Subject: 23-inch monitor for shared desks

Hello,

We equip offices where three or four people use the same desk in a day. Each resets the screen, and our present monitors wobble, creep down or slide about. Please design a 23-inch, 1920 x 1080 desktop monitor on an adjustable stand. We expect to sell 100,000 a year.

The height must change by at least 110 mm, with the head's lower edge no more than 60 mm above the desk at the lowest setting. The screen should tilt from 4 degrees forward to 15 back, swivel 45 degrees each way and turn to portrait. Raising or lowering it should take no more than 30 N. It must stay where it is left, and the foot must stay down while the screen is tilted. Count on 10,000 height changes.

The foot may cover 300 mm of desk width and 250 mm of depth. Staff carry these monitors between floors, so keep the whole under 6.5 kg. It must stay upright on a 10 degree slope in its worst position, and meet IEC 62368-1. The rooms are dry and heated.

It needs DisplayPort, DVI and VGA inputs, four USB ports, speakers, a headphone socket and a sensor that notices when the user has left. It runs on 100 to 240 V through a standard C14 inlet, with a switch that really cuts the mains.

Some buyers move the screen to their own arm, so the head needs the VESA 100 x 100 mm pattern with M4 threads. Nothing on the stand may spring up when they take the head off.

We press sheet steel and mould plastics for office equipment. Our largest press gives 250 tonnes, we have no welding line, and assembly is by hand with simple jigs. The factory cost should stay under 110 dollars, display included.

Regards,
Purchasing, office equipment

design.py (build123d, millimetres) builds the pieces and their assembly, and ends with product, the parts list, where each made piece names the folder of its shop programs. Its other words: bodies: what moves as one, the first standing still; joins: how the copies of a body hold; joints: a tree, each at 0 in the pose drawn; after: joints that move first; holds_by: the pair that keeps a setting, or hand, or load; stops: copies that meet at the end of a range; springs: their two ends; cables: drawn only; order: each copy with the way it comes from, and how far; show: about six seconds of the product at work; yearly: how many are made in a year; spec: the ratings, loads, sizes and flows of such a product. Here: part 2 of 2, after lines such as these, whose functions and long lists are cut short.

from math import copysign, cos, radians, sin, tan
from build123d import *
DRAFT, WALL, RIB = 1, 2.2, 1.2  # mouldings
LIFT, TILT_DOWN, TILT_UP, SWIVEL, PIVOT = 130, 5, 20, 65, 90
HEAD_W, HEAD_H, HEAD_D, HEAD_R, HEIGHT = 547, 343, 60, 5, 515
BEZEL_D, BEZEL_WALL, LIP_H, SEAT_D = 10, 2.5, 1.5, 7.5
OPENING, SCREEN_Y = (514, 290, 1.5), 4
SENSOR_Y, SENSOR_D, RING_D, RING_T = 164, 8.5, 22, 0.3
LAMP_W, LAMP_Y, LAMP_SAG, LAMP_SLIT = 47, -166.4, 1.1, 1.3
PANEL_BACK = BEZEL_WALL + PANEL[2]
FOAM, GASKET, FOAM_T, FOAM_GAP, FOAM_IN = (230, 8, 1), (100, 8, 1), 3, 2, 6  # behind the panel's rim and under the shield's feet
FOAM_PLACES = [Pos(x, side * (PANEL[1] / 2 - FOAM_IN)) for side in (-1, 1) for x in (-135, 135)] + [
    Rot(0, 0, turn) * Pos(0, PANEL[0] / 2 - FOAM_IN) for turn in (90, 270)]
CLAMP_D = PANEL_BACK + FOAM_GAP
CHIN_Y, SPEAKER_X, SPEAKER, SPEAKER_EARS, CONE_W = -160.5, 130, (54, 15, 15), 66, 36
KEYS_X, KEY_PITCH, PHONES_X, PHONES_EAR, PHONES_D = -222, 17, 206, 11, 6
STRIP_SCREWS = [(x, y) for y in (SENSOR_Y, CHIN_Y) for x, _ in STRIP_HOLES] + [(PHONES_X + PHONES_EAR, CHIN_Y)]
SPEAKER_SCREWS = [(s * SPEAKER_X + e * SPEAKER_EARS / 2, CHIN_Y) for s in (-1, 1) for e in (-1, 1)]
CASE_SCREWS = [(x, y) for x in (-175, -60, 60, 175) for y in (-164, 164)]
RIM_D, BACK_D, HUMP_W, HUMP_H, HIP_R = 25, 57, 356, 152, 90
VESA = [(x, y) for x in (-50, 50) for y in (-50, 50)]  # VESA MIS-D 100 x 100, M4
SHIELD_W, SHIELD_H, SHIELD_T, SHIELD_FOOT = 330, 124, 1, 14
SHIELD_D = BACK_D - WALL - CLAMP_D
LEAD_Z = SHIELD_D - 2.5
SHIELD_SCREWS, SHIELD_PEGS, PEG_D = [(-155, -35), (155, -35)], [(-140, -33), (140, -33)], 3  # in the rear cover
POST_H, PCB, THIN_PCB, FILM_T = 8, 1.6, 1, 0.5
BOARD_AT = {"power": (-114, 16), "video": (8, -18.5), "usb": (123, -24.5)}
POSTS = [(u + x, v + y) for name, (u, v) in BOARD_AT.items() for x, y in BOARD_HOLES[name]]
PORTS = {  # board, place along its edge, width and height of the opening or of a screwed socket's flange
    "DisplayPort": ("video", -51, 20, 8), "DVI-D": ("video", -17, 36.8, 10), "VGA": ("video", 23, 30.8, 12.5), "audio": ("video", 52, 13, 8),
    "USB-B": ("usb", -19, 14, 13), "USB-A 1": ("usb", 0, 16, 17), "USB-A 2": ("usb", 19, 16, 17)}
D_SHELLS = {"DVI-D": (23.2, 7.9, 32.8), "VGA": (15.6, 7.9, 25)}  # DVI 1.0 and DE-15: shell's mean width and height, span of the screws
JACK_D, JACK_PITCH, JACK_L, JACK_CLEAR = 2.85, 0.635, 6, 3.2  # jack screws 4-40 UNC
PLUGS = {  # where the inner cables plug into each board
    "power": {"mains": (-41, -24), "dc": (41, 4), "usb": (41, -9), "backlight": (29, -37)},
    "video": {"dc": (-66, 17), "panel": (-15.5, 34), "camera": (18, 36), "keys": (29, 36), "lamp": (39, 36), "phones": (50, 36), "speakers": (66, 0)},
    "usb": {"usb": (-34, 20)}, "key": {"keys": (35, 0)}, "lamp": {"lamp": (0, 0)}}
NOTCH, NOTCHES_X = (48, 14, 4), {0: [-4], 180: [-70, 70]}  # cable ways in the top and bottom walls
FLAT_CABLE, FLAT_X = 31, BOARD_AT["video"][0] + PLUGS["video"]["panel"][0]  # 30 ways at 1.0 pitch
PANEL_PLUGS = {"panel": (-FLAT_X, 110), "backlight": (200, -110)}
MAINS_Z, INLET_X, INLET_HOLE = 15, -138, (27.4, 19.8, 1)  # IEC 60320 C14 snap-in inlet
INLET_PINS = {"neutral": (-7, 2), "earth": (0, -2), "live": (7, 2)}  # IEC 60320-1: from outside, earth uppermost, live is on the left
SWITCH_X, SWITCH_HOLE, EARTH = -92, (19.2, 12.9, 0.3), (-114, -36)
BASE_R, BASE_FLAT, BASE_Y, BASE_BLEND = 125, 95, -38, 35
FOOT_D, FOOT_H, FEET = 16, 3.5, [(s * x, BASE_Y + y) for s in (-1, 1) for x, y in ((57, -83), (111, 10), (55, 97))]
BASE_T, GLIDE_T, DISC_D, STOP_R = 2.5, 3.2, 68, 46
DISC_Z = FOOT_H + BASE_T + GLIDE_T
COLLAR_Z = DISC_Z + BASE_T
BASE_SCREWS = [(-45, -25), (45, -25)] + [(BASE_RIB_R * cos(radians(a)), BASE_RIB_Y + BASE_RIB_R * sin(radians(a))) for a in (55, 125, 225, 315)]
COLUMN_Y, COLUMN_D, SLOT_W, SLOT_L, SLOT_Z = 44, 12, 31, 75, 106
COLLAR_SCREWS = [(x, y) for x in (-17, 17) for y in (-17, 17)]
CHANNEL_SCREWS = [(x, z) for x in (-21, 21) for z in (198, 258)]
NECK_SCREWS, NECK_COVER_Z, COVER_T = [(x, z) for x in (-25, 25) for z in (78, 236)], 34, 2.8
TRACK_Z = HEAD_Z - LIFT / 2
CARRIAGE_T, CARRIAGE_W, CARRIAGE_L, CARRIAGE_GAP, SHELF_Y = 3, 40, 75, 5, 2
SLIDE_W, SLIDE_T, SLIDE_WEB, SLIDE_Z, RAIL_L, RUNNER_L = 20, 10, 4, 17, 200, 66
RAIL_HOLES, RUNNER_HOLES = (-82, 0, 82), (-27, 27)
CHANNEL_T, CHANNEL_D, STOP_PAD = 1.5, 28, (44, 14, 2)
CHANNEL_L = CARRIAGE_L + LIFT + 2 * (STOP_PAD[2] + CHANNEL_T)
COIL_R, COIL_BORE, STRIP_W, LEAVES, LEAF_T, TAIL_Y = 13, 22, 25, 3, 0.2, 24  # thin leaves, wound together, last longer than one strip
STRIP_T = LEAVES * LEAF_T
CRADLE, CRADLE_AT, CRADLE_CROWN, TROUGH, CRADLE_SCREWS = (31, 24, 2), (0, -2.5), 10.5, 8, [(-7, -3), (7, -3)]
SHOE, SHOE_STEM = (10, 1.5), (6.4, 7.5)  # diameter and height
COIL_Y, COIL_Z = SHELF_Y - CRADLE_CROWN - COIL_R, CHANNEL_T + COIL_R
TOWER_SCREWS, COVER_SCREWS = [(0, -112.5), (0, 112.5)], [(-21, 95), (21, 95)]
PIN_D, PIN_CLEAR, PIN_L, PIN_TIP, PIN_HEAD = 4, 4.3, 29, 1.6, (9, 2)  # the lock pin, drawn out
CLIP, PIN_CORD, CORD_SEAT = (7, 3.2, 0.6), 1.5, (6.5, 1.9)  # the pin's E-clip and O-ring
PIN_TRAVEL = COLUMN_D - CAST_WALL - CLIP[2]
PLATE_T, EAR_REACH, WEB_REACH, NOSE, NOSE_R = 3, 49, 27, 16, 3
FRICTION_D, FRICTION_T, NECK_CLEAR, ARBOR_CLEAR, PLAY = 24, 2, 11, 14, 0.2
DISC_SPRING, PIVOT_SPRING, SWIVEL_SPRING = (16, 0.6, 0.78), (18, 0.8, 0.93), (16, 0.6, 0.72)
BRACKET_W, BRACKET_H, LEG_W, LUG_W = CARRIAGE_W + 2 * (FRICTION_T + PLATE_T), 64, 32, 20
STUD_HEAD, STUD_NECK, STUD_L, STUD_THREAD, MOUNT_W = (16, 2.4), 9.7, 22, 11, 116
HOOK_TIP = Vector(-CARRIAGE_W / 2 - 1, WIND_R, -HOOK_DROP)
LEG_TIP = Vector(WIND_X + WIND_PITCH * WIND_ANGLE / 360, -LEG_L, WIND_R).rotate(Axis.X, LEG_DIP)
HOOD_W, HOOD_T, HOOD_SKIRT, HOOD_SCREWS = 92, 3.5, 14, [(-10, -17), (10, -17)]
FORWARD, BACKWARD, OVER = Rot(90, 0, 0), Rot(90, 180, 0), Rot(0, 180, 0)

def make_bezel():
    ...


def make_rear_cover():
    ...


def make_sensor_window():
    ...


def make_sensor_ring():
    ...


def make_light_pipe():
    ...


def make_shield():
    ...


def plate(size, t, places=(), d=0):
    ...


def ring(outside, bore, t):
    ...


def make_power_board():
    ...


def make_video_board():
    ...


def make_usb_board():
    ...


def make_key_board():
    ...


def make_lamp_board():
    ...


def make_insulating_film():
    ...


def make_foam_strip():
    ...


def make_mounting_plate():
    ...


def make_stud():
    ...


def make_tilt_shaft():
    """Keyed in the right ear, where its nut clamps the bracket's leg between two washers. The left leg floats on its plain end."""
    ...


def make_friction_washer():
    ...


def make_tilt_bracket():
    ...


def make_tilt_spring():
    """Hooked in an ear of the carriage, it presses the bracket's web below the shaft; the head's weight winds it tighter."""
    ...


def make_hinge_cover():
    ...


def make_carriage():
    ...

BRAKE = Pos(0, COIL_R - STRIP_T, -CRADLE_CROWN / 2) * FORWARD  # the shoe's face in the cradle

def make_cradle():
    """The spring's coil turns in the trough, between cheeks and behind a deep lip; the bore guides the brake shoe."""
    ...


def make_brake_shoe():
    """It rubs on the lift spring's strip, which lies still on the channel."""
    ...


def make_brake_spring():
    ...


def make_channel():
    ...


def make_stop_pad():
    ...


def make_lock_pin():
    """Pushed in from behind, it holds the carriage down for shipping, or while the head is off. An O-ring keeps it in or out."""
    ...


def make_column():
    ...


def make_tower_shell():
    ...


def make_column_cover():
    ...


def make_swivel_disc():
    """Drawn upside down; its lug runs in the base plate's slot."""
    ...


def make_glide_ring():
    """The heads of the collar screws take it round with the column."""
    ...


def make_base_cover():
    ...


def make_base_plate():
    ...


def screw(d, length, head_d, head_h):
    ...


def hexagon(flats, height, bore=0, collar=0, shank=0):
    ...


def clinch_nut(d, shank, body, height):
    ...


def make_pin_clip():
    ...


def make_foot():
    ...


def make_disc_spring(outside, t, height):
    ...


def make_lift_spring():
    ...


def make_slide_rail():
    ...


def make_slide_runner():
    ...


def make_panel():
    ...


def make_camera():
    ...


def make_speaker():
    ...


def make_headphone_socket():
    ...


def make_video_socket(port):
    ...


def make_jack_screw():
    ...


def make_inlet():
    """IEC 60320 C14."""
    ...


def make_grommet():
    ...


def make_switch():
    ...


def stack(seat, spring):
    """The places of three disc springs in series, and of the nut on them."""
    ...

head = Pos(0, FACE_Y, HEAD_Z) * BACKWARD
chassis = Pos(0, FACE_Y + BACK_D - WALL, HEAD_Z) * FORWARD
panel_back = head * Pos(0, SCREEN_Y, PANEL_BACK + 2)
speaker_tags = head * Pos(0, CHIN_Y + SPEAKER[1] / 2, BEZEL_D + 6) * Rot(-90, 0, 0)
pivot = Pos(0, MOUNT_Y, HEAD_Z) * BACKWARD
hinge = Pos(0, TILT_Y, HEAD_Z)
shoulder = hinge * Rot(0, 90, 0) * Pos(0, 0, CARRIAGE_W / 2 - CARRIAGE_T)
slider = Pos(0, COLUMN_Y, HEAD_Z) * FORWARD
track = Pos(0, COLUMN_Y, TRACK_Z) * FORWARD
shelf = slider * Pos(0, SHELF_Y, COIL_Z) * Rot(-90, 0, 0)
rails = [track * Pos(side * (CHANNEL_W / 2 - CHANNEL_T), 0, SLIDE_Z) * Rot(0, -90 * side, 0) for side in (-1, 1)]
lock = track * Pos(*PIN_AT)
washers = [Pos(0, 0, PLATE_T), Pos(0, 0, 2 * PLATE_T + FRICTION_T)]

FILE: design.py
swivel_stack = stack(Pos(0, 0, COLLAR_Z + FRICTION_T), SWIVEL_SPRING)
pivot_stack = stack(pivot * washers[1] * Pos(0, 0, FRICTION_T), PIVOT_SPRING)
tilt_stack = stack(shoulder * washers[1] * Pos(0, 0, FRICTION_T), DISC_SPRING)

inlet_seat, switch_seat = (chassis * Pos(x, -SHIELD_H / 2, MAINS_Z) * FORWARD for x in (INLET_X, SWITCH_X))
boards = {name: chassis * Pos(*at, POST_H) for name, at in BOARD_AT.items()}
boards |= {"key": head * Pos(KEYS_X, CHIN_Y, BEZEL_WALL), "lamp": head * Pos(0, CHIN_Y, SEAT_D + THIN_PCB) * OVER}
sockets = {port: chassis * Pos(BOARD_AT["video"][0] + x, SHIELD_T - SHIELD_H / 2, POST_H + PCB + h / 2) * FORWARD
           for port, (_, x, _, h) in PORTS.items() if port in D_SHELLS}
jacks = [sockets[port] * Pos(side * span / 2, 0, SHIELD_T) for port, (*_, span) in D_SHELLS.items() for side in (-1, 1)]

if __name__ == "__main__":
    stud, friction, pad, speaker = make_stud(), make_friction_washer(), make_stop_pad(), make_speaker()
    rail, runner, m4_nut = make_slide_rail(), make_slide_runner(), clinch_nut(4, 5.4, 7.9, 2)
    grommet, lock_nut = make_grommet(), hexagon(13, 6.8, 8, collar=2.4)
    tapping, m5 = screw(2.9, 9.5, 5.5, 2.4), screw(5, 10, 9.5, 2.75)
    assembly = Compound(children=[
        Pos(0, 0, FOOT_H) * make_base_plate(),  # Base plate-1
        Location() * make_base_cover(),  # Base cover-1
        *[Pos(*at, FOOT_H) * OVER * tapping for at in BASE_SCREWS],  # Base screw
        *[Pos(*at, FOOT_H) * make_foot() for at in FEET],  # Foot
        *[at * stud for at in (Pos(0, 0, FOOT_H), pivot)],  # Stud
        Pos(0, 0, FOOT_H + BASE_T) * make_glide_ring(),  # Glide ring-1
        Pos(0, 0, COLLAR_Z) * OVER * make_swivel_disc(),  # Swivel disc-1
        *[at * make_disc_spring(*SWIVEL_SPRING) for at in swivel_stack[:3]],  # Swivel spring
        *[places[3] * lock_nut for places in (swivel_stack, pivot_stack, tilt_stack)],  # Lock nut
        Location() * make_column(),  # Column-1
        *[Pos(*at, DISC_Z) * OVER * m5 for at in COLLAR_SCREWS],  # Collar screw
        track * make_channel(),  # Channel-1
        *[track * Pos(x, z - TRACK_Z, CHANNEL_T) * m5 for x, z in CHANNEL_SCREWS],  # Channel screw
        *[track * Rot(0, 0, a) * Pos(0, CHANNEL_L / 2 - CHANNEL_T, SLIDE_Z) * FORWARD * pad for a in (0, 180)],  # Stop pad
        Location() * make_column_cover(),  # Column cover-1
        *[track * Pos(*at, CHANNEL_T) * tapping for at in COVER_SCREWS],  # Cover screw
        *[Pos(x, COLUMN_Y + COLUMN_D + COVER_T, z) * BACKWARD * screw(3, 8, 5.7, 1.65) for x, z in NECK_SCREWS],  # Neck screw
        lock * make_lock_pin(),  # Lock pin-1
        lock * Pos(0, 0, -COLUMN_D) * make_pin_clip(),  # Pin clip-1
        lock * Pos(0, 0, PIN_CORD / 2 - CORD_SEAT[1]) * Torus((PIN_D + PIN_CORD) / 2, PIN_CORD / 2),  # Pin ring-1
        track * make_tower_shell(),  # Tower shell-1
        *[track * Pos(*at, WALL) * tapping for at in TOWER_SCREWS],  # Tower screw
        *[at * rail for at in rails],  # Slide rail
        *[at * Pos(0, LIFT / 2) * runner for at in rails],  # Slide runner
        *[at * Pos(0, y, -CHANNEL_T) * OVER * screw(3, 5, 5.7, 1.65) for at in rails for y in RAIL_HOLES],  # Rail screw
        *[at * Pos(0, LIFT / 2 + y, SLIDE_T + CARRIAGE_T) * hexagon(5.5, 2, 3, shank=8) for at in rails for y in RUNNER_HOLES],  # Runner screw
        slider * Pos(0, 0, CARRIAGE_GAP) * make_carriage(),  # Carriage-1
        shelf * make_cradle(),  # Cradle-1
        *[shelf * Pos(*at, CARRIAGE_T) * tapping for at in CRADLE_SCREWS],  # Cradle screw

        shelf * BRAKE * make_brake_shoe(),  # Brake shoe-1
        shelf * BRAKE * Pos(0, 0, SHOE_STEM[1]) * make_brake_spring(),  # Brake spring-1
        slider * Pos(0, COIL_Y, COIL_Z) * make_lift_spring(),  # Lift spring-1
        slider * Pos(0, TAIL_Y, CHANNEL_T + STRIP_T) * screw(4, 5, 7.6, 2.2),  # Tail screw-1
        slider * Pos(0, TAIL_Y) * OVER * m4_nut,  # Tail nut-1
        pivot * Pos(0, 0, PLATE_T + FRICTION_T) * make_tilt_bracket(),  # Tilt bracket-1
        *[seat * at * friction for seat in (shoulder, pivot) for at in washers],  # Friction washer
        Pos(0, 0, COLLAR_Z) * friction,  # Friction washer-5
        shoulder * Pos(0, 0, 2 * CARRIAGE_T - CARRIAGE_W) * ring(20, ARBOR_CLEAR + PLAY, 5),  # Spring collar-1
        hinge * make_tilt_spring(),  # Tilt spring-1
        shoulder * make_tilt_shaft(),  # Tilt shaft-1
        *[at * make_disc_spring(*DISC_SPRING) for at in tilt_stack[:3]],  # Disc spring
        *[at * make_disc_spring(*PIVOT_SPRING) for at in pivot_stack[:3]],  # Pivot spring
        hinge * make_hinge_cover(),  # Hinge cover-1
        *[hinge * Pos(*at, BRACKET_H / 2 + HOOD_T) * screw(3, 8, 5.7, 1.65) for at in HOOD_SCREWS],  # Hood screw
        pivot * make_mounting_plate(),  # Mounting plate-1
        *[pivot * Pos(*at, PLATE_T) * screw(4, 12, 8, 3.1) for at in VESA],  # Mount screw
        head * make_bezel(),  # Bezel-1
        head * make_rear_cover(),  # Rear cover-1
        *[head * Pos(*at, CLAMP_D + WALL) * tapping for at in CASE_SCREWS],  # Case screw
        head * Pos(0, SCREEN_Y, BEZEL_WALL) * make_panel(),  # Display panel-1
        *[head * Pos(0, SCREEN_Y, PANEL_BACK) * at * make_foam_strip() for at in FOAM_PLACES],  # Foam strip
        head * Pos(0, SENSOR_Y, BEZEL_WALL) * make_sensor_window(),  # Sensor window-1
        head * Pos(0, SENSOR_Y, -RING_T) * make_sensor_ring(),  # Sensor ring-1
        head * Pos(0, SENSOR_Y, SEAT_D) * make_camera(),  # Camera-1
        head * Pos(0, LAMP_Y, BEZEL_WALL) * make_light_pipe(),  # Light pipe-1
        boards["lamp"] * make_lamp_board(),  # Lamp board-1
        boards["key"] * make_key_board(),  # Key board-1
        head * Pos(PHONES_X, CHIN_Y, BEZEL_D) * make_headphone_socket(),  # Headphone socket-1
        *[head * Pos(*at, SEAT_D + THIN_PCB) * screw(2.2, 6, 4.2, 1.8) for at in STRIP_SCREWS],  # Small screw
        *[head * Pos(x, CHIN_Y, BEZEL_D) * speaker for x in (-SPEAKER_X, SPEAKER_X)],  # Speaker
        *[head * Pos(*at, BEZEL_D + 3) * tapping for at in SPEAKER_SCREWS],  # Speaker screw
        chassis * make_shield(),  # Shield-1
        *[chassis * Rot(0, 0, a) * Pos(x, SHIELD_H / 2, SHIELD_D) * FORWARD * grommet for a in NOTCHES_X for x in NOTCHES_X[a]],  # Grommet
        *[head * Rot(0, 0, a) * Pos(0, (SHIELD_W + SHIELD_FOOT) / 2, PANEL_BACK) * plate(GASKET, FOAM_T) for a in (90, 270)],  # Shield gasket
        *[head * Pos(*at, BACK_D) * screw(3, 6, 5.6, 2.4) for at in SHIELD_SCREWS],  # Shield screw
        *[chassis * Pos(*at, SHIELD_T) * clinch_nut(3, 4.2, 6.3, 1.5) for at in SHIELD_SCREWS],  # Shield nut
        *[chassis * Pos(*at, SHIELD_T) * m4_nut for at in VESA],  # Mount nut
        *[chassis * Pos(*at) * ring(4.2, 3, POST_H) for at in POSTS],  # Board post
        *[chassis * Pos(*at, POST_H + PCB) * screw(3, 6, 5.6, 2.4) for at in POSTS],  # Board screw
        chassis * Pos(*BOARD_AT["power"], SHIELD_T) * make_insulating_film(),  # Insulating film-1
        boards["power"] * make_power_board(),  # Power board-1
        boards["video"] * make_video_board(),  # Video board-1
        sockets["DVI-D"] * make_video_socket("DVI-D"),  # DVI socket-1
        sockets["VGA"] * make_video_socket("VGA"),  # VGA socket-1
        *[at * make_jack_screw() for at in jacks],  # Jack screw
        boards["usb"] * make_usb_board(),  # USB board-1
        inlet_seat * make_inlet(),  # Mains inlet-1
        switch_seat * make_switch(),  # Mains switch-1
        chassis * Pos(*EARTH) * plate(4, 10),  # Earth stud-1
        chassis * Pos(*EARTH, SHIELD_T) * Pos(-5, 0) * plate((18, 8, 3), 0.8, [(5, 0)], 4.3),  # Earth tag-1
        chassis * Pos(*EARTH, SHIELD_T + 0.8) * ring(8, 4.3, 0.5),  # Earth washer-1
        chassis * Pos(*EARTH, SHIELD_T + 1.3) * hexagon(7, 3.2, 4),  # Earth nut-1
    ])


def each(name, count):
    return [f"{name}-{k + 1}" for k in range(count)]


def ones(*names):
    return [f"{name}-1" for name in names]


def put(way, *steps, travel=40):
    """One step for each copy, or list of copies, that comes from this side."""
    return [{"put": [step] if isinstance(step, str) else step, "from": way, "travel": travel} for step in steps]


def point(frame, *at):
    return list((frame * Pos(*at)).position)


def plug(board, name, height=7, x=0):
    return boards[board] * Pos(*PLUGS[board][name], height) * Pos(x, 0)


def cable(d, colour, start, end, *way):
    """A lead that leaves both terminals along their z, by points on the shield's frame."""
    points = [start.position, *[(chassis * Pos(*at)).position for at in way], end.position]
    turns = [(b - a).normalized() + (c - b).normalized() for a, b, c in zip(points, points[1:], points[2:])]
    headings = [Plane(start).z_dir, *turns, -Plane(end).z_dir]
    return {"d": d, "finish": f"{colour} plastic", "through": [["head", at, heading.normalized()] for at, heading in zip(points, headings)]}


def through_notch(x, side=-1):
    return [(x, side * (SHIELD_H / 2 + y), LEAD_Z) for y in (-12, 12)]


def m3_threads(places, z0, z1):
    return [{"male": False, "d": 3, "pitch": 0.5, "from": [*at, z0], "to": [*at, z1]} for at in places]


def jack_thread(male, x=0):
    return {"male": male, "d": JACK_D, "pitch": JACK_PITCH, "from": [x, 0, 0], "to": [x, 0, -JACK_L]}


ABOVE, BELOW, FRONT, BEHIND, LEFT, RIGHT = (0, 0, 1), (0, 0, -1), (0, -1, 0), (0, 1, 0), (-1, 0, 0), (1, 0, 0)
SILVER, BLACK, ZINC, STEEL = "#b9b9c0 paint", "#2b292d plastic", "zinc steel", "structural steel S355"
MADE = {
    "Bezel": ("PC-ABS V0", SILVER), "Rear cover": ("PC-ABS V0", BLACK), "Sensor window": ("PC", "#0a0a0c plastic"),
    "Sensor ring": ("PC", "#1668d8 plastic"), "Light pipe": ("PC", "#55555f plastic"), "Insulating film": ("PC V0", BLACK),
    "Shield": ("galvanised steel DX51D", ZINC), "Mounting plate": (STEEL, "black paint"), "Tilt bracket": (STEEL, ZINC),
    "Stud": ("cold-heading steel C10C", ZINC), "Friction washer": ("phosphor bronze", "phosphor bronze"),
    "Tilt shaft": ("cold-heading steel C10C", ZINC), "Tilt spring": ("spring steel", "blackened steel"), "Hinge cover": ("ABS", BLACK),
    "Carriage": (STEEL, ZINC), "Cradle": ("acetal (POM)", "white plastic"), "Channel": (STEEL, ZINC),
    "Stop pad": ("rubber NR", "black rubber"), "Column": ("aluminium A380", SILVER), "Tower shell": ("ABS", SILVER),
    "Column cover": ("ABS", SILVER), "Swivel disc": (STEEL, ZINC), "Glide ring": ("acetal (POM)", "white plastic"),
    "Brake shoe": ("PA6", "white plastic"), "Brake spring": ("spring steel", "blackened steel"),
    "Base plate": ("galvanised steel DX51D", ZINC), "Base cover": ("ABS", BLACK),
    "Lock pin": ("cold-heading steel C10C", ZINC), "Foam strip": ("foam", "black foam"),
    **{f"{name} board": ("FR4", "green plastic") for name in ("Power", "Video", "USB", "Key", "Lamp")}}
STANDARD = {
    **{f"{name} screw": "TAPPING 2.9x9.5" for name in ("Base", "Cover", "Tower", "Cradle", "Case", "Speaker")},
    "Small screw": "TAPPING 2.2x6", "Collar screw": "ISO7380 M5x10", "Channel screw": "ISO7380 M5x10",
    "Rail screw": "ISO7380 M3x5", "Runner screw": "ISO4017 M3x8", "Hood screw": "ISO7380 M3x8", "Tail screw": "ISO7380 M4x5",
    "Mount screw": "ISO7045 M4x12", "Shield screw": "ISO7045 M3x6", "Board screw": "ISO7045 M3x6", "Shield nut": "CLINCH M3",
    "Neck screw": "ISO7380 M3x8", "Lock nut": "ISO7040 M8", "Tail nut": "CLINCH M4", "Foot": "FOOT 16x3.5",
    "Mount nut": "CLINCH M4", "Board post": "STANDOFF M3x8", "Earth stud": "STUD M4x10", "Earth nut": "ISO4032 M4",
    "Pin clip": "DIN6799 3.2", "Pin ring": "ORING 4x1.5"}
SLIDE = {"bought": "ball slide 20 x 10 x 200, 134 stroke", "material": "steel", "finish": ZINC}
DISC = {"material": "spring steel", "finish": "blackened steel"}
pieces = {
    **{name: {"folder": name.lower().replace(" ", "_"), "material": material, "finish": finish} for name, (material, finish) in MADE.items()},
    **{name: {"bought": size} for name, size in STANDARD.items()},
    "Display panel": {"bought": "23-inch IPS LCD module 1920 x 1080 with LED backlight, 16 W", "finish": "#030304 plastic", "grams": 1400},
    **{f"{port[:3]} socket": {"bought": f"{port} socket, right-angle, flange tapped 4-40 UNC", "material": "steel", "finish": "nickel", "grams": 9,
                              "threads": [jack_thread(False, x) for x in (-span / 2, span / 2)]} for port, (*_, span) in D_SHELLS.items()},
    "Jack screw": {"bought": "hexagon jack screw 4-40 UNC x 6", "material": "brass", "finish": "nickel", "threads": [jack_thread(True)]},
    "Shield gasket": {"bought": "self-adhesive conductive foam gasket 100 x 8 x 3", "material": "foam", "finish": "grey foam"},
    "Camera": {"bought": "CMOS presence and distance camera module 3.3 V, I2C", "finish": BLACK, "grams": 3},
    "Speaker": {"bought": "boxed speaker 8 ohm 1.5 W with rubber mounts", "finish": BLACK, "grams": 16},
    "Headphone socket": {"bought": "3.5 mm stereo socket with switch", "finish": BLACK, "grams": 2},
    "Mains inlet": {"bought": "IEC 60320 C14 snap-in inlet 250 V 10 A", "finish": BLACK, "material": "PA6 V0", "grams": 10},
    "Mains switch": {"bought": "two-pole rocker switch 250 V 6 A for a 19.2 x 12.9 opening", "finish": BLACK, "material": "PA6 V0", "grams": 5},
    "Earth tag": {"bought": "M4 earth ring terminal", "finish": "brass", "material": "brass", "grams": 1},
    "Earth washer": {"bought": "toothed lock washer DIN 6798 A4.3", "material": "spring steel", "finish": ZINC},
    "Grommet": {"bought": "adhesive-lined grommet strip for 1 mm sheet, 58 long", "material": "PA6", "finish": "white plastic"},
    "Disc spring": {"bought": "disc spring 16 x 8.2 x 0.6, 1.05 free, 350 N as set", **DISC},
    "Pivot spring": {"bought": "disc spring 18 x 8.2 x 0.8, 1.3 free, 780 N as set", **DISC},
    "Swivel spring": {"bought": "disc spring 16 x 8.2 x 0.6, 1.05 free, 400 N as set", **DISC},
    "Spring collar": {"bought": "nylon spacer 20 x 14.2 x 5", "material": "PA6", "finish": "white plastic"},
    "Lift spring": {"bought": f"constant-force spring 38 N, {LEAVES} leaves {STRIP_W} x {LEAF_T}, {COIL_BORE} bore",
                    "material": "stainless spring steel 301", "finish": "stainless steel"},
    "Slide rail": {**SLIDE, "grams": 60, "threads": m3_threads([(0, y) for y in RAIL_HOLES], 0, SLIDE_WEB)},
    "Slide runner": {**SLIDE, "grams": 20, "threads": m3_threads([(0, y) for y in RUNNER_HOLES], SLIDE_T, SLIDE_WEB)}}
for name in ("Stud", "Tilt shaft"):
    pieces[name]["threads"] = [{"male": True, "d": 8, "pitch": 1.25, "from": [0, 0, STUD_L], "to": [0, 0, STUD_L - STUD_THREAD]}]

product = {
    "name": "23-inch monitor on a height-adjustable stand",
    "yearly": 100000,
    "pieces": pieces,
    "bodies": {
        "base": ["Base plate-1"],
        "column": ones("Glide ring", "Swivel disc", "Column", "Channel", "Column cover", "Tower shell", "Lift spring", "Tail screw", "Tail nut")
        + each("Collar screw", 4) + each("Channel screw", 4) + each("Stop pad", 2) + each("Cover screw", 2) + each("Neck screw", 4)
        + each("Tower screw", 2) + each("Slide rail", 2) + each("Rail screw", 6) + ["Pin ring-1"],
        "pin": ones("Lock pin", "Pin clip"),
        "carriage": ones("Carriage", "Cradle", "Brake shoe", "Brake spring", "Tilt shaft", "Spring collar", "Tilt spring") + ["Lock nut-3"]
        + each("Slide runner", 2) + each("Runner screw", 4) + each("Cradle screw", 2) + each("Friction washer", 2) + each("Disc spring", 3),
        "bracket": ones("Tilt bracket", "Hinge cover") + each("Hood screw", 2),
        "head": ones("Mounting plate", "Bezel", "Rear cover", "Display panel", "Sensor window", "Sensor ring", "Camera", "Light pipe", "Lamp board",
                     "Key board", "Headphone socket", "Shield", "Insulating film", "Power board", "Video board", "USB board", "Mains inlet",
                     "Mains switch", "Earth stud", "Earth tag", "Earth washer", "Earth nut", "DVI socket", "VGA socket")
        + ["Stud-2", "Friction washer-3", "Friction washer-4", "Lock nut-2"] + each("Pivot spring", 3) + each("Mount screw", 4) + each("Mount nut", 4)
        + each("Case screw", 8) + each("Small screw", 5) + each("Speaker", 2) + each("Speaker screw", 4) + each("Shield screw", 2)
        + each("Shield nut", 2) + each("Shield gasket", 2) + each("Foam strip", 6) + each("Jack screw", 4)
        + each("Board post", 12) + each("Board screw", 12) + each("Grommet", 3)},
    "joins": [
        *[[part, "Shield-1", "glue"] for part in ["Insulating film-1", *each("Grommet", 3)]],
        *[[foot, "Base plate-1", "glue"] for foot in each("Foot", 6)],
        *[[pad, "Channel-1", "glue"] for pad in each("Stop pad", 2)],
        *[[part, "Bezel-1", "glue"] for part in ones("Sensor window", "Sensor ring", "Light pipe", "Key board")],
        *[[strip, "Display panel-1", "glue"] for strip in each("Foam strip", 6) + each("Shield gasket", 2)],
        *[[socket, "Video board-1", "solder"] for socket in ones("DVI socket", "VGA socket")],
        *[[post, "Shield-1", "press"] for post in each("Mount nut", 4) + each("Shield nut", 2) + each("Board post", 12) + ["Earth stud-1"]],
        ["Tail nut-1", "Channel-1", "press"],
        ["Rear cover-1", "Bezel-1", "snap"], ["Mains inlet-1", "Shield-1", "snap"],
        ["Mains switch-1", "Shield-1", "snap"]],
    "joints": [  # the nuts set the greased joints: swivel 1.5, tilt 1.0, pivot 2.1 N m; the lift rubs with 20 N
        {"name": "swivel", "type": "hinge", "on": "base", "moves": "column", "at": [0, 0, DISC_Z], "axis": ABOVE,
         "range": [-SWIVEL, SWIVEL], "holds_by": ["Glide ring-1", "Base plate-1"]},
        {"name": "lift", "type": "slide", "on": "column", "moves": "carriage", "at": point(slider, 0, 0, SLIDE_Z), "axis": ABOVE,
         "range": [-LIFT, 0], "holds_by": ["Brake shoe-1", "Lift spring-1"]},
        {"name": "lock", "type": "slide", "on": "column", "moves": "pin", "at": point(lock, 0, 0), "axis": FRONT,
         "range": [0, PIN_TRAVEL], "after": {"lift": -LIFT}, "holds_by": ["Pin ring-1", "Lock pin-1"]},
        {"name": "tilt", "type": "hinge", "on": "carriage", "moves": "bracket", "at": point(hinge, 0, 0), "axis": LEFT,
         "range": [-TILT_DOWN, TILT_UP], "holds_by": ["Friction washer-1", "Tilt bracket-1"]},
        # The whole range is free only with the head raised and not tilted down; otherwise its corner meets the base
        {"name": "pivot", "type": "hinge", "on": "bracket", "moves": "head", "at": point(pivot, 0, 0), "axis": BEHIND,
         "range": [0, PIVOT], "holds_by": ["Friction washer-3", "Tilt bracket-1"]}],
    "stops": [
        *[{"joint": "swivel", "at": at, "between": ["Swivel disc-1", "Base plate-1"]} for at in (-SWIVEL, SWIVEL)],
        *[{"joint": "lift", "at": at, "between": ["Carriage-1", pad]} for at, pad in zip((0, -LIFT), each("Stop pad", 2))],
        *[{"joint": "lock", "at": at, "between": ["Pin clip-1", wall]} for at, wall in zip((0, PIN_TRAVEL), ones("Column cover", "Column"))],
        *[{"joint": "tilt", "at": at, "between": ["Tilt bracket-1", "Carriage-1"]} for at in (-TILT_DOWN, TILT_UP)],
        *[{"joint": "pivot", "at": at, "between": ["Mounting plate-1", "Tilt bracket-1"]} for at in (0, PIVOT)]],
    "springs": [
        {"copy": "Lift spring-1", "from": ["column", point(slider, 0, TAIL_Y, CHANNEL_T)],
         "to": ["carriage", point(slider, 0, COIL_Y + COIL_R, COIL_Z)]},
        {"copy": "Tilt spring-1", "from": ["carriage", point(hinge, *HOOK_TIP)], "to": ["bracket", point(hinge, *LEG_TIP)]}],

    "cables": [
        cable(2, "brown", inlet_seat * Pos(*INLET_PINS["live"], -22) * OVER, switch_seat * Pos(-3.5, 4, -17) * OVER),
        cable(2, "brown", switch_seat * Pos(3.5, 4, -17) * OVER, plug("power", "mains", 12), (-100, -33, 24), (-140, -26, 33)),
        cable(2, "blue", inlet_seat * Pos(*INLET_PINS["neutral"], -22) * OVER, switch_seat * Pos(-3.5, -4, -17) * OVER, (-120, -29.5, 13)),
        cable(2, "blue", switch_seat * Pos(3.5, -4, -17) * OVER, plug("power", "mains", 12, 7.9),
              (-97, -30, 17), (-125, -30, 23), (-146, -20, 25)),
        cable(2, "green", inlet_seat * Pos(*INLET_PINS["earth"], -22) * OVER, chassis * Pos(EARTH[0] - 11, EARTH[1], SHIELD_T + 0.8)),
        cable(3, "red", plug("power", "dc", 12), plug("video", "dc", 12)),
        cable(2.5, "red", plug("power", "usb"), plug("usb", "usb"), (-50, 9, 30), (80, -15, 30)),
        cable(2, "white", plug("power", "backlight"), panel_back * Pos(*PANEL_PLUGS["backlight"]) * Rot(-90, 0, 0), *through_notch(-78)),
        *[cable(1, "white", plug("video", "panel", 4, x), panel_back * Pos(*PANEL_PLUGS["panel"]) * Pos(-x, 0) * FORWARD, *through_notch(FLAT_X + x, 1))
          for x in ((1 - FLAT_CABLE) / 2, 0, (FLAT_CABLE - 1) / 2)],
        cable(1.5, "black", plug("video", "camera", 4), head * Pos(-18, SENSOR_Y, SEAT_D + THIN_PCB), *through_notch(14, 1), (18, 157, LEAD_Z)),
        cable(1.5, "black", plug("video", "keys", 4), plug("key", "keys", 3.5), *through_notch(78), (178, -132, LEAD_Z), (187, -145, LEAD_Z)),
        cable(1.2, "black", plug("video", "lamp", 4), plug("lamp", "lamp", -2.5) * OVER, *through_notch(62),
              (12, -136, LEAD_Z), (10, -150, LEAD_Z)),
        cable(1.5, "black", plug("video", "phones", 4), head * Pos(PHONES_X, CHIN_Y, BEZEL_D + 3.5), *through_notch(-70), (-PHONES_X, -145, LEAD_Z)),
        *[cable(1.2, colour, plug("video", "speakers") * Pos(0, 2.5 * pin), speaker_tags * Pos(-side * (SPEAKER_X - 18 - 2 * pin), 0),
                *through_notch(side * (68 - 1.5 * pin)))
          for pin, (side, colour) in enumerate(((1, "black"), (1, "red"), (-1, "black"), (-1, "red")))]],

    "order": [  # a jig holds the brake shoe in, draws out the lift spring's tail and winds the tilt spring while they go in
        {"put": ["Base plate-1"]},
        *put(BELOW, "Stud-1"),
        *put(ABOVE, *ones("Glide ring", "Swivel disc"), "Friction washer-5", *each("Swivel spring", 3), *ones("Lock nut", "Base cover", "Column")),
        *put(BELOW, each("Base screw", 6), each("Collar screw", 4), each("Foot", 6)),
        {"group": "channel", "steps": [{"put": ["Channel-1"]}, *put(BEHIND, "Tail nut-1"), *put(FRONT, each("Stop pad", 2))]},
        *put(FRONT, "Pin ring-1", "@channel", each("Channel screw", 4)),
        {"group": "back", "steps": [{"put": ["Column cover-1"]}, *put(BEHIND, "Lock pin-1"), *put(LEFT, "Pin clip-1", travel=12)]},
        *put(BEHIND, "@back", each("Neck screw", 4)),
        *put(FRONT, each("Cover screw", 2)),
        {"group": "lift", "steps": [
            {"put": ["Carriage-1"]}, *put(BELOW, "Cradle-1"), *put(ABOVE, each("Cradle screw", 2)),
            *put(LEFT, ["Slide rail-1", "Slide runner-1"]), *put(RIGHT, ["Slide rail-2", "Slide runner-2"]),
            *put(RIGHT, each("Runner screw", 2), travel=12), *put(LEFT, each("Runner screw", 4)[2:], travel=12),
            *put(BEHIND, "Brake spring-1", "Brake shoe-1"), *put(BELOW, "Lift spring-1", travel=80)]},
        *put(FRONT, "@lift", "Tail screw-1"),
        *put(LEFT, each("Rail screw", 3)), *put(RIGHT, each("Rail screw", 6)[3:]),
        *put(FRONT, "Tower shell-1", each("Tower screw", 2), travel=100),
        {"group": "pivot", "steps": [
            {"put": ["Mounting plate-1"]}, *put(FRONT, "Stud-2"),
            *put(BEHIND, "Friction washer-3", "Tilt bracket-1", "Friction washer-4", *each("Pivot spring", 3), "Lock nut-2")]},
        # The bracket has 2 mm of side play for the washer to go in, and the shaft's stepped tip draws the holes into line
        *put(BELOW, "Spring collar-1", "Tilt spring-1"), *put(FRONT, "@pivot", travel=60), *put(ABOVE, "Friction washer-1"),
        *put(LEFT, "Tilt shaft-1", travel=80), *put(RIGHT, "Friction washer-2", *each("Disc spring", 3), "Lock nut-3"),
        *put(ABOVE, "Hinge cover-1", each("Hood screw", 2), travel=90),
        {"group": "chassis", "steps": [
            {"put": ["Shield-1"]}, *put(BEHIND, each("Board post", 12), "Earth stud-1"),
            *put(FRONT, each("Mount nut", 4), each("Shield nut", 2), "Insulating film-1", travel=50),
            *put(FRONT, *ones("Earth tag", "Earth washer", "Earth nut", "Power board"), travel=50),
            *put(BELOW, *ones("Mains inlet", "Mains switch")),
            {"group": "video", "steps": [{"put": ["Video board-1"]}, *put(FRONT, ones("DVI socket", "VGA socket"))]},
            *[{"put": [board], "path": [[0, 0, 8], [0, -50, 0]]} for board in ("@video", "USB board-1")],
            *put(BELOW, each("Jack screw", 4)), *put(FRONT, each("Board screw", 12), each("Grommet", 3))]},
        # The looms are plugged into the open chassis and laid in its grommets; once it lies on its gaskets, their far ends plug in from behind
        {"group": "head", "steps": [
            {"put": ["Bezel-1"]}, *put(FRONT, "Sensor ring-1"),
            *put(BEHIND, *ones("Sensor window", "Light pipe", "Camera", "Lamp board", "Key board", "Headphone socket"), each("Small screw", 5),
                 each("Speaker", 2), each("Speaker screw", 4), "Display panel-1", each("Foam strip", 6), each("Shield gasket", 2), "@chassis",
                 "Rear cover-1", each("Shield screw", 2), each("Case screw", 8), travel=70)]},
        *put(FRONT, "@head"), *put(BEHIND, each("Mount screw", 4))],
    "show": [
        {"light": True, "seconds": 0.5}, {"move": {"lift": -LIFT}, "seconds": 1}, {"move": {"lock": PIN_TRAVEL}, "seconds": 0.3},
        {"move": {"lock": 0}, "seconds": 0.3}, {"move": {"lift": 0, "tilt": TILT_UP}, "seconds": 1.2},
        {"move": {"swivel": SWIVEL}, "seconds": 1}, {"move": {"swivel": 0, "tilt": 0}, "seconds": 1}, {"move": {"pivot": PIVOT}, "seconds": 1.5}],
    "spec": {"size": [HEAD_W, BASE_R + BASE_FLAT, HEIGHT], "grams": 5230, "mates": [["Mounting plate-1", "VESA 100"]], "volts": 230, "watts": 29.1},
}
